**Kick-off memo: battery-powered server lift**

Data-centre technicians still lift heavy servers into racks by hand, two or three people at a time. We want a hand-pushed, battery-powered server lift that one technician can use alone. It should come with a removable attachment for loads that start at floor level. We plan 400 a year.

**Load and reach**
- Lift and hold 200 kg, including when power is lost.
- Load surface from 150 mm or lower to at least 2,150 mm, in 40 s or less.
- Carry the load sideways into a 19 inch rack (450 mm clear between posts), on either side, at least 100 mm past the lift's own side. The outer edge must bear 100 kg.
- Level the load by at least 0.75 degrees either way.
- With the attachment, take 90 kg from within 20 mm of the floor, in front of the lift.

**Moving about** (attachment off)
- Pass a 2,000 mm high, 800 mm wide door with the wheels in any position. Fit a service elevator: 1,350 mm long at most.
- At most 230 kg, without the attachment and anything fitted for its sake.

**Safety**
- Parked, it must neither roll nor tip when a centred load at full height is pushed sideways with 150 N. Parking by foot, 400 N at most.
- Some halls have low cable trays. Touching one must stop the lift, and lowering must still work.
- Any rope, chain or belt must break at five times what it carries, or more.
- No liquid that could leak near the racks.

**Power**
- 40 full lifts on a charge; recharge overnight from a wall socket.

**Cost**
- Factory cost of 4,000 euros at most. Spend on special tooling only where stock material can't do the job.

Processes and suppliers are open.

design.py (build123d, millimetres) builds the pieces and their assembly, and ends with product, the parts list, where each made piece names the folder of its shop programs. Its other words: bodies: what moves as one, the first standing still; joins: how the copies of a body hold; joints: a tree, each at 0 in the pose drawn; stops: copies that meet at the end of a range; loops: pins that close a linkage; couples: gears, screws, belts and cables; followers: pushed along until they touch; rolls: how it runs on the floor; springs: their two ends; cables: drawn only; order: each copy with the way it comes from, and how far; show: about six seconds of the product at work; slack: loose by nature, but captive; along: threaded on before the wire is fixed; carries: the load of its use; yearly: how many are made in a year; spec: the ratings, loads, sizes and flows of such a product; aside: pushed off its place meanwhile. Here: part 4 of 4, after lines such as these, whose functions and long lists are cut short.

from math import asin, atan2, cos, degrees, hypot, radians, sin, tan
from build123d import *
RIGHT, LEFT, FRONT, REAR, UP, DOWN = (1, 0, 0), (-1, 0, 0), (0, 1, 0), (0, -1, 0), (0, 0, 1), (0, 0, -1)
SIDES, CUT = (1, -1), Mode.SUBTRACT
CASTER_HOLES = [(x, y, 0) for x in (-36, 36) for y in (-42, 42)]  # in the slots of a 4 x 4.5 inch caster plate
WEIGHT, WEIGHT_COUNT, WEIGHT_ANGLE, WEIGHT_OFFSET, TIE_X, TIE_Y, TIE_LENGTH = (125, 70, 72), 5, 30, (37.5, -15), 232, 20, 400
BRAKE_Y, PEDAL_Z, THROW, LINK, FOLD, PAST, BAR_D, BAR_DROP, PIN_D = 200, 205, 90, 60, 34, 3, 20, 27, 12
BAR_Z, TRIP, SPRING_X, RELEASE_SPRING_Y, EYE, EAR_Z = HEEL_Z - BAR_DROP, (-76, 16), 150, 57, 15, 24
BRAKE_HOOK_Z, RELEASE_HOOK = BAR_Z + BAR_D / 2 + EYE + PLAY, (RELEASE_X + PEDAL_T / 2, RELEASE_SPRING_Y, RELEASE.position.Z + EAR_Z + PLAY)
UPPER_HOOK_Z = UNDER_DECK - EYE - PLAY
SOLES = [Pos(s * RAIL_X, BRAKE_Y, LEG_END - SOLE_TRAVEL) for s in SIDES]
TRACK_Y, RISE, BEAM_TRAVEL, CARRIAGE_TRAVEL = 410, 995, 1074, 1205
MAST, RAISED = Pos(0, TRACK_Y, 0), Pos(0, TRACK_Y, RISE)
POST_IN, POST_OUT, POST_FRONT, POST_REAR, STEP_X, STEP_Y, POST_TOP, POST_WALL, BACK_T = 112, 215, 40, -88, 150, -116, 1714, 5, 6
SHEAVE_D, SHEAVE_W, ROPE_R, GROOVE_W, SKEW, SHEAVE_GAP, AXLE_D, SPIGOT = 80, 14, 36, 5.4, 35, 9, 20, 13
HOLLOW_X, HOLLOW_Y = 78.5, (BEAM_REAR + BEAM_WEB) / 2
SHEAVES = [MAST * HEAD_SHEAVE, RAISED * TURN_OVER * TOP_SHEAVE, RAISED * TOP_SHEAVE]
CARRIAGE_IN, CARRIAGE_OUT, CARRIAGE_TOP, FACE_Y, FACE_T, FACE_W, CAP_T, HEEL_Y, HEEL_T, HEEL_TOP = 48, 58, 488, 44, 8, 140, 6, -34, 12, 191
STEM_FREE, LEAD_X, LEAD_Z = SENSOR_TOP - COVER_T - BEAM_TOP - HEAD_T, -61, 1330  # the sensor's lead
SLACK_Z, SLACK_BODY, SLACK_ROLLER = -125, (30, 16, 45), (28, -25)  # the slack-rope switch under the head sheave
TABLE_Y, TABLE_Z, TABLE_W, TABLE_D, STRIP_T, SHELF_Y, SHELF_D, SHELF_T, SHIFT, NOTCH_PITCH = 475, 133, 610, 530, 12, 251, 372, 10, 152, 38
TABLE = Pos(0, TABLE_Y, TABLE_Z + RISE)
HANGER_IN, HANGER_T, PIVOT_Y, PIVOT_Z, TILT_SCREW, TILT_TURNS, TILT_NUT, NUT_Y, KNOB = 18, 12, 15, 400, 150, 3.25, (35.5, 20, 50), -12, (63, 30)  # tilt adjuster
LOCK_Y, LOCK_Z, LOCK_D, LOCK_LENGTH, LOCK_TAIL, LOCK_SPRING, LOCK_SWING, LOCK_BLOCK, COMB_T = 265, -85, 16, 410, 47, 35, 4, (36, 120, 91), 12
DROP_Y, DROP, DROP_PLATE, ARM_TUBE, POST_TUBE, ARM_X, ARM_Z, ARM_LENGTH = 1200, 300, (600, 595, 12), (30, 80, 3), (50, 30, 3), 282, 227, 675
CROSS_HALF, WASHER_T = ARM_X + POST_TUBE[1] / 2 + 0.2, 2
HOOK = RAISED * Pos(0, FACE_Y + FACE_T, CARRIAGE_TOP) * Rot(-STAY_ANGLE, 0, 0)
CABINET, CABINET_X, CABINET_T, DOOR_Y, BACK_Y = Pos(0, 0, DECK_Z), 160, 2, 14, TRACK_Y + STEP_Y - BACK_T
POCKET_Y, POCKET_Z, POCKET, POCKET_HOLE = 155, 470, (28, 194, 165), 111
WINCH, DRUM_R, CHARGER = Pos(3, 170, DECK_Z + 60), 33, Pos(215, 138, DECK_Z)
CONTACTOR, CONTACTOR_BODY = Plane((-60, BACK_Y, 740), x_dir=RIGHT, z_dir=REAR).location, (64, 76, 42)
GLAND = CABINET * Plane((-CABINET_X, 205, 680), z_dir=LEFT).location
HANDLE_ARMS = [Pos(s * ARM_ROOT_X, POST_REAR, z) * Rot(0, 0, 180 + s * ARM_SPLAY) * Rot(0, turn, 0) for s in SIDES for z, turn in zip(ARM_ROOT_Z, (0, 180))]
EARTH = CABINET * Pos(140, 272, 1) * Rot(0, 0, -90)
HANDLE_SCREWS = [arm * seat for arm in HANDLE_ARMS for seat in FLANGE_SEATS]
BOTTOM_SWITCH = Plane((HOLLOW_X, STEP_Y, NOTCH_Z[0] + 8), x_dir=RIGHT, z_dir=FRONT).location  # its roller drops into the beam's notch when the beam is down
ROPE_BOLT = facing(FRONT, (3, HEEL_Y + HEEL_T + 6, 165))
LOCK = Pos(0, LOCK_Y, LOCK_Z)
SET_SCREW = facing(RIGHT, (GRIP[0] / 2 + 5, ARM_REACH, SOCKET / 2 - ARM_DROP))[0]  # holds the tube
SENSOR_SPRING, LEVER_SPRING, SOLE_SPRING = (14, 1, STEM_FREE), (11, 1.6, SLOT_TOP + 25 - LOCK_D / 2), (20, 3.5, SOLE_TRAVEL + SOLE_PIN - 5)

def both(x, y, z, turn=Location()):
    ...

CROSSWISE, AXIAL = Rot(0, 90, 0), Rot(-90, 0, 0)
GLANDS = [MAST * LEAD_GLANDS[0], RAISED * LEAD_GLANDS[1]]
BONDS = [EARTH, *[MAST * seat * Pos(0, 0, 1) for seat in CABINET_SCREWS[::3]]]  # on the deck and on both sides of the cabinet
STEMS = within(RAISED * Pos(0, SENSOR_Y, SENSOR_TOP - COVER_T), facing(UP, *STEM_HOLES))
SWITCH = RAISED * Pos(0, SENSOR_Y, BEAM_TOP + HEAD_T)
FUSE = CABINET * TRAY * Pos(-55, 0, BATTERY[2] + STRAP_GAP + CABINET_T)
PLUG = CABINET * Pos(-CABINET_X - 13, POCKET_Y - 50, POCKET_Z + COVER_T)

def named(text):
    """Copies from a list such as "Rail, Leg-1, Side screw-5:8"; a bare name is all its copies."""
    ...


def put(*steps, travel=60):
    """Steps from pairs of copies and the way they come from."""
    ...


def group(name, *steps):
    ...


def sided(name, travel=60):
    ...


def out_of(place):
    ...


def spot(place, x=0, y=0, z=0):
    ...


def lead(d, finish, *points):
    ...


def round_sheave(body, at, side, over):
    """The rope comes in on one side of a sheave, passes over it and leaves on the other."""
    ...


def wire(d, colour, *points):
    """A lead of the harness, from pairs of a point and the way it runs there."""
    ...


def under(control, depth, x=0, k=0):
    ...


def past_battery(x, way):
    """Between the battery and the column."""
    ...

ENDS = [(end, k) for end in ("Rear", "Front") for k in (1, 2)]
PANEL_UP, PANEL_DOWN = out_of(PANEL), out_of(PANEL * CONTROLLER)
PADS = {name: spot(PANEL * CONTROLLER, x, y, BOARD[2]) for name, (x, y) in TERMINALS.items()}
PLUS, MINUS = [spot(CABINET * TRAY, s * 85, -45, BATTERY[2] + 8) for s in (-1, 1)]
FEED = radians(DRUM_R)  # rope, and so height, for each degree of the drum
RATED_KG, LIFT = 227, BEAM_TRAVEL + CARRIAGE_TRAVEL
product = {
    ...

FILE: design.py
    "springs": [
        *[{"copy": f"Brake spring-{k}", "from": ["brake", spot(at, z=BRAKE_HOOK_Z)], "to": ["frame", spot(at, z=UPPER_HOOK_Z)]} for k, at in enumerate(both(SPRING_X, BRAKE_Y, 0), 1)],
        *[{"copy": f"Sole spring-{k}", "from": [f"foot {k}", spot(at)], "to": ["brake", spot(at, z=SOLE_SPRING[2])]} for k, at in enumerate(SOLES, 1)],
        {"copy": "Release spring-1", "from": ["release", list(RELEASE_HOOK)], "to": ["frame", [*RELEASE_HOOK[:2], UPPER_HOOK_Z]]},
        *[{"copy": f"Sensor spring-{k}", "from": ["beam", spot(at, z=-STEM_FREE)], "to": ["sensor", spot(at)]} for k, at in enumerate(STEMS, 1)],
        {"copy": "Lock spring-1", "from": ["lock", spot(TABLE * LOCK, 0, -LOCK_SPRING, LOCK_D / 2)], "to": ["shelf", spot(TABLE * LOCK, 0, -LOCK_SPRING, LOCK_D / 2 + LEVER_SPRING[2])]}],
    "cables": [
        lead(4.8, "steel", ("drum", spot(WINCH, y=DRUM_R), UP), ("frame", spot(WINCH, y=DRUM_R + 2, z=90), UP), *round_sheave("frame", SHEAVES[0], 1, UP), *round_sheave("beam", SHEAVES[1], -1, DOWN),
             *round_sheave("beam", SHEAVES[2], 1, UP), ("carriage", spot(RAISED * Pos(ROPE_BOLT[0].position), 0, -3, 50), DOWN)),
        wire(6, "red", PLUS, UP, under("breaker", 40, -7), PANEL_UP),

        wire(6, "red", under("breaker", 40, 7), PANEL_DOWN, (0, 135, 890), RIGHT, under("key", 45, 5), PANEL_UP),
        wire(6, "red", under("key", 45, -5), PANEL_DOWN, (50, 135, 950), LEFT, PADS["plus"], PANEL_UP),
        wire(6, "black", MINUS, UP, PADS["minus"], PANEL_UP),
        *[wire(6, colour, PADS[name], PANEL_DOWN, (x - 40, 190, 890), FRONT, spot(CONTACTOR, x, 48, 24), DOWN) for name, colour, x in (("feed", "red", 18), ("return", "black", -18))],
        *[wire(6, colour, spot(CONTACTOR, s * 18, -48, 24), DOWN, (x, 240, 420), DOWN, spot(WINCH, x, 24, 32), (0, -0.6, -0.8)) for s, colour, x in ((1, "blue", -90), (-1, "yellow", -110))],
        wire(4, "grey", PADS["coils"], PANEL_DOWN, (-60, 150, 820), DOWN, spot(CONTACTOR, z=CONTACTOR_BODY[2]), FRONT),
        wire(4, "grey", PADS["slack"], PANEL_DOWN, (20, 190, 950), FRONT, (40, 250, 1050), UP, (40, 270, 1480), UP, spot(SHEAVES[0], 0, SLACK_BODY[1] - SHEAVE_GAP, SLACK_Z + 18), LEFT),
        wire(4, "grey", PADS["bottom"], PANEL_DOWN, (40, 190, 930), FRONT, (70, 245, 1050), UP, (70, 245, 1350), UP, spot(MAST * BOTTOM_SWITCH, z=-16), FRONT),
        wire(5, "grey", PADS["limits"], PANEL_DOWN, *past_battery(90, DOWN), spot(WINCH, 90, 30, 40), (0, -0.6, -0.8)),
        *[wire(5, "grey", PADS[f"rocker {k + 1}"], PANEL_DOWN, (x, 150, 930), FRONT, under("rockers", 26, k=k), PANEL_UP) for k, x in enumerate((60, -60))],
        wire(4, "grey", PADS["gauge"], PANEL_DOWN, (10, 125, 940), FRONT, under("gauge", 23), PANEL_UP),
        *[wire(3, colour, spot(CHARGER, x, 45, 58), UP, (CABINET_X, 228, 360 + x / 2), LEFT, *past_battery(135 + x / 2, UP), (end[0], 180, 710), REAR, end, DOWN)
          for colour, x, end in (("red", -20, spot(FUSE, 10, 0, 14)), ("black", -10, MINUS))],
        wire(3, "red", spot(FUSE, -10, 0, 14), UP, (PLUS[0], 100, 680), REAR, PLUS, DOWN),
        wire(3, "#9ac81e", spot(CHARGER, -4, 58, 30), FRONT, (CABINET_X, 222, 280), LEFT, spot(EARTH, 18), FRONT),  # the cord's earth core
        *[wire(3, "#9ac81e", spot(EARTH, 18), UP, (x, 262, 285), FRONT, spot(at, 18), -Plane(at).x_dir) for x, at in zip((130, -130), BONDS[1:])],
        # The mains cord lies in one loop
        wire(7, "black", spot(PLUG, z=16), REAR, spot(PLUG, 0, -28, 50), UP, spot(PLUG, 0, -10, POCKET[2] + 5), UP, Vector(spot(GLAND, z=50)) - (0, 40, 0), FRONT, spot(GLAND, z=25), RIGHT, spot(GLAND, z=-12), RIGHT, (0, 265, 850), RIGHT, *past_battery(145, DOWN)[:2],
             (145, 235, 400), DOWN, (CABINET_X + 5, 228, 300), RIGHT, spot(CHARGER, 0, 58, 30), REAR),
        lead(4, "black plastic", *[("frame", at, way) for at, way in (
                 (PADS["sensor"], PANEL_DOWN), ((-30, 190, 950), FRONT), ((LEAD_X, 235, 1050), UP), ((LEAD_X, 235, LEAD_Z - 40), UP),
                 (spot(GLANDS[0], z=22), FRONT), (spot(GLANDS[0], z=-10), FRONT), ((LEAD_X, TRACK_Y + HOLLOW_Y - 2, LEAD_Z + 60), UP))],
             *[("beam", at, way) for at, way in ((spot(GLANDS[1], z=22), UP), (spot(GLANDS[1], z=-10), UP), (spot(SWITCH, -30, -44, 16), RIGHT), (spot(SWITCH, 0, -9, 14), FRONT))])],
    "order": [
        *put("Rail-1", None, "Rear tube, Cross tube-1", LEFT, "Rail-2", LEFT, "Crank tube", FRONT, "Leg", FRONT, "Cross tube-2", UP, "Cheek", UP, "Deck", UP, "Caster pad, Brake guide", DOWN,
             "Riser", FRONT, "Right bracket, Left bracket", UP, "Gusset", DOWN, "Pedal lug, Release lug, Spring lug-1:3", DOWN, "Hood bar", UP),
        *[step for k in (1, 2) for step in group(f"foot {k}", put(f"Sole plate-{k}", None, f"Sole tube-{k}", UP, f"Brake foot-{k}", DOWN), put(f"Sole spring-{k}", UP, f"Sole washer-{k}", UP, travel=120))],
        *group("brake", put("Brake bar", None, "Bar lug-1", LEFT, "Bar lug-2", RIGHT, "Spring lug-4:5", UP), sided("Brake leg"), put("@foot 1", DOWN, "@foot 2", DOWN, "Sole pin", FRONT, travel=120)),
        *group("pedal", put("Set pedal", None, "Trip stud", LEFT)),
        *put("Winch, Winch drum", UP, "Winch bolt", DOWN, "Charger, Earth lug-1", UP, "Charger screw, Earth screw", UP),
        *put("@pedal", DOWN, "Pedal pin", LEFT, "Toggle link", DOWN, "Link pin-1", LEFT, "@brake", DOWN, "Link pin-2", LEFT, travel=114),
        *put("Release pedal", DOWN, "Release pin", LEFT, "Pedal clip", DOWN, "Brake spring, Release spring", LEFT),
        *[step for end, k in ENDS for step in put(f"{end} caster plate-{k}, {end} caster fork-{k}, {end} wheel-{k}, {end} tyre-{k}", DOWN)],
        *put("Caster screw", UP),
        *[{"put": named(f"Caster bolt-{k}, Caster bolt-{k + 4}"), "path": [[0, 0, -20], [0, 60 * y / abs(y), 0]]} for k, (_, y, _) in enumerate(CASTER_HOLES, 1)],
        *[{"put": named(nuts), "path": [[0, 0, -12], [inward, 0, 0]]} for nuts, inward in (("Caster nut-1:4", -130), ("Caster nut-5:8", 130))],
        *put("Rivet nut-1", RIGHT, "Rivet nut-3", LEFT, "Rivet nut-2, Rivet nut-4", REAR, "Tie nut", UP, "Bumper", REAR, "Bumper screw-1", RIGHT, "Bumper screw-3", LEFT, "Bumper screw-2, Bumper screw-4", REAR, "Leg pad", UP),
        *[step for k, side, way in ((1, "Right", LEFT), (2, "Left", RIGHT)) for step in group(
            side, put(f"{side} post", None, f"Foot angle-{k}", DOWN, f"Foot screw-{2 * k - 1}:{2 * k}", FRONT, f"Nut bar-{k}", UP,
                      f"Glide shim-{2 * k - 1}:{2 * k}", way, f"Glide-{2 * k - 1}:{2 * k}", way),
            *[put(f"Roller stud-{i}, Roller-{i}", way) for i in (2 * k - 1, 2 * k)]) + put(f"@{side}", UP)],
        *sided("Mast bolt", 30),
        *[step for k, bracket in enumerate(named("Head bracket, Beam bracket"), 1) for way in [out_of(SHEAVES[k - 1] * AXIAL)] for step in group(
            f"sheave {k}", put(f"Sheave-{k}", None, f"Outer ring-{k}, Inner ring-{k}", way, f"Axle-{k}", way, f"Shim-{k}", -Vector(way), bracket, -Vector(way), f"Axle screw-{k}", way),
            put(f"Rope keeper-{k}", way))],
        *group("trim", put("Tilt screw", None, "Stop nut-1", REAR, "Tilt nut", REAR, "Stop nut-2", REAR, "Tilt tip", REAR, travel=TILT_SCREW)),
        *group("platform frame", put("Hanger sleeve", None), sided("Hanger"), sided("Root tube"), sided("Side tube"), put("Rail tube, Comb", UP, "Arm seat", DOWN),
               put("@trim", DOWN, "Nut pin", LEFT, "Rivet nut-5:10", UP, "Rivet nut-11:12", REAR, "Tie ring-5:6", REAR, "Tie ring-9:10", FRONT, travel=80)),
        *group("latch", put("Latch", None, "Latch hub", LEFT, "Latch stud, Latch roller", LEFT, "Latch nut", RIGHT)),
        *group("carriage", put("Carriage face", None, "Carriage side", REAR, "Heel", REAR, "Carriage cap", UP, "Tie ring-1:4", FRONT, "Rope eye", DOWN), put("Rope bolt", FRONT, travel=20),
               put("@platform frame", DOWN, travel=400), put("Hanger pin", LEFT, "Hanger clip", UP, travel=125),
               put("Glide shim-5:6", RIGHT, "Glide shim-7:8", LEFT, "Glide-5:6", RIGHT, "Glide-7:8", LEFT, "Roller nut-1, Roller nut-3", DOWN, "Roller nut-2, Roller nut-4", REAR), sided("Roller washer"),
               *[put(f"Roller stud-{i}, Roller-{i}", RIGHT if i < 7 else LEFT) for i in range(5, 9)]),
        *group("beam", put("Beam", None, "@sheave 2", DOWN, "Bracket screw-1:3", REAR, "@sheave 3", UP, "Bracket screw-4:6", FRONT, "Stop-1", FRONT, "Stop screw-1:2", REAR,
                           "Stop-2", REAR, "Stop screw-3:4", FRONT, "Beam tab", REAR, "Tab screw", REAR),
               put("@carriage", DOWN, travel=CARRIAGE_TOP), put("@latch", REAR, "Latch pin", LEFT, "Foot plate", DOWN, "Foot plate screw", DOWN)),
        *put("@beam", UP, travel=POST_TOP - RISE),
        *group("back", put("Back plate", None, "Lead gland-1", REAR, "@sheave 1", REAR, "Head screw", FRONT, "Stop-3, Latch track", FRONT, "Stop screw-5:6, Back screw-9:12", REAR,
                           "Bottom switch, Roller plunger", FRONT, "Limit nut", REAR, "Slack switch, Slack lever", RIGHT, "Slack screw", RIGHT, "Contactor", REAR, "Contactor screw", REAR)),
        {"put": ["@back"], "path": [[0, 0, 300], [0, -80, 0]]}, *put("Back screw-1:8", REAR, "Post cap", UP, "Post cap screw", UP, travel=20),
        *group("head", put("Head plate", None, "Lead gland-2", DOWN, "Sensor switch, Switch plunger", UP, "Sensor spring", UP, "Sensor stem", UP, "Stem clip", FRONT)),
        *put("@head", UP, "Head plate screw", UP, "Sensor cap", UP, "Stem screw", UP),
        *[step for k in (1, 2) for step in put(f"Guide rail-{k}, Guide block-{2 * k - 1}:{2 * k}", UP)],
        *group("lock", put("Lock block", None, "Lock spring", DOWN, "Lock lever", DOWN, "Lock pin", LEFT, "Lock grip", FRONT), sided("Buffer")),
        *put("Guide screw-1:2, Guide screw-4, Guide screw-6:9, Guide screw-11, Guide screw-13:14", UP),
        {**put("Guide screw-3, Guide screw-5, Guide screw-10, Guide screw-12", UP)[0], "aside": {block: [s * 60, 0, 0] for block, s in zip(named("Guide block"), SIDES * 2)}},
        *put("Rear strip, Front strip", UP, "Strip screw", UP, "Shelf", UP, "Shelf screw", UP, "@lock", DOWN, "Lock screw", UP),
        *[step for k in (1, 2) for way in [out_of(HANDLE_SCREWS[8 * k - 1])] for step in group(f"handle {k}", put(f"Handle tube-{k}", None, f"Handle arm-{2 * k - 1}", UP, f"Handle arm-{2 * k}", DOWN),
            *[put(f"Set screw-{i}", out_of(HANDLE_ARMS[i - 1] * SET_SCREW), travel=20) for i in (2 * k - 1, 2 * k)])
          + put(f"@handle {k}", way, f"Handle screw-{8 * k - 7}:{8 * k}", way)],
        *group("right side", put("Right side", None, "Side nut-1:2", LEFT, "Ledge nut-1:3", PANEL_DOWN)),
        *group("left side", put("Left side", None, "Side nut-3:4", RIGHT, "Ledge nut-4:6", PANEL_DOWN)),
        *group("tray", put("Tray", None, "Tray nut-1:2", LEFT, "Tray nut-3:4", RIGHT, "Tray nut-5:6", DOWN)),
        *group("strap", put("Battery strap", None, "Strap pad", DOWN, "Charger fuse", UP)),
        *group("door", put("Door", None, "Door nut-1:4", LEFT, "Door nut-5:8", RIGHT)),
        *put("@right side", UP, "@left side", UP), *put("Earth lug-2:3", REAR, "Cover screw-1:6", REAR, travel=20),

        *put("@tray", REAR, "Tray screw-1:2", RIGHT, "Tray screw-3:4", LEFT, "Battery", UP, "@strap", UP, "Tray screw-5:6", UP,
             "Cord gland", LEFT, "Gland nut", RIGHT, "Rear cover", REAR, "Cover screw-7:16", REAR, "@door", REAR),
        *sided("Pocket"), *sided("Side screw"), *put("Mains plug", UP, travel=POCKET[2]), *sided("Hood"), *sided("Hood screw"),
        *group("panel", put("Control panel", None, "Standoff, Rocker, Battery gauge, Key switch", PANEL_UP, "Switch nut, Breaker", PANEL_DOWN, "Breaker nut", PANEL_UP,
                            "Controller", PANEL_DOWN, "Board screw", PANEL_DOWN)),
        *put("@panel", PANEL_UP, "Panel screw", PANEL_UP),
        *[step for k in range(1, WEIGHT_COUNT + 1) for step in put(f"Counterweight-{k}, Counterweight-{k + WEIGHT_COUNT}", UP)], *put("Tie bolt", UP, travel=TIE_LENGTH),
        *group("stays", put("Stay tube", None), sided("Stay sleeve"), put("Stay", out_of(HOOK), "Hook", out_of(HOOK), "Stay block", DOWN, "Stay clamp", out_of(HOOK), "Clamp screw", out_of(HOOK))),
        *group("extension", put("Drop bar", None, "Upright", UP, "Drop arm", REAR, "Knee", REAR), sided("Seat pin"), put("Drop plate", DOWN, "Drop screw", DOWN, "Rivet nut-13", RIGHT, "Rivet nut-14", LEFT,
               "Tie ring-7", RIGHT, "Tie ring-8", LEFT)),
        *put("@extension", FRONT, travel=ARM_LENGTH), *put("@stays", out_of(HOOK)),
        *put("Cross bar", RIGHT, travel=2 * CROSS_HALF), *sided("Cross washer"), *sided("Cross screw")],
    "rolls": {"along": list(FRONT), "wheels": [[f"wheel {i}", f"{end} tyre-{k}"] for i, (end, k) in enumerate(ENDS, 1)]},

    "show": [{"move": move, "seconds": seconds} for move, seconds in (
        ({"pedal": FOLD + PAST, "foot 1": 11, "foot 2": 11}, 0.6), ({"drum": -600 / FEED}, 1.2), ({"drum": 800 / FEED}, 2.6),
        ({"lock": LOCK_SWING}, 0.3), ({"shelf": -SHIFT}, 1), ({"lock": 0}, 0.3))],
    "carries": [{"on": ["Shelf-1"], "newtons": RATED_KG * 9.81}, {"on": ["Drop plate-1"], "newtons": 1000}],
    "spec": {"volts": 12, "watts": 660, "rated_kg": RATED_KG, "grams": 276000,  # 206 kg, and 70 for extension and weights
             "work": [{"drive": "drum", "by": "motor", "out": "carriage", "travel": LIFT, "newtons": RATED_KG * 9.81, "rated": 4000 * DRUM_R}]},
}
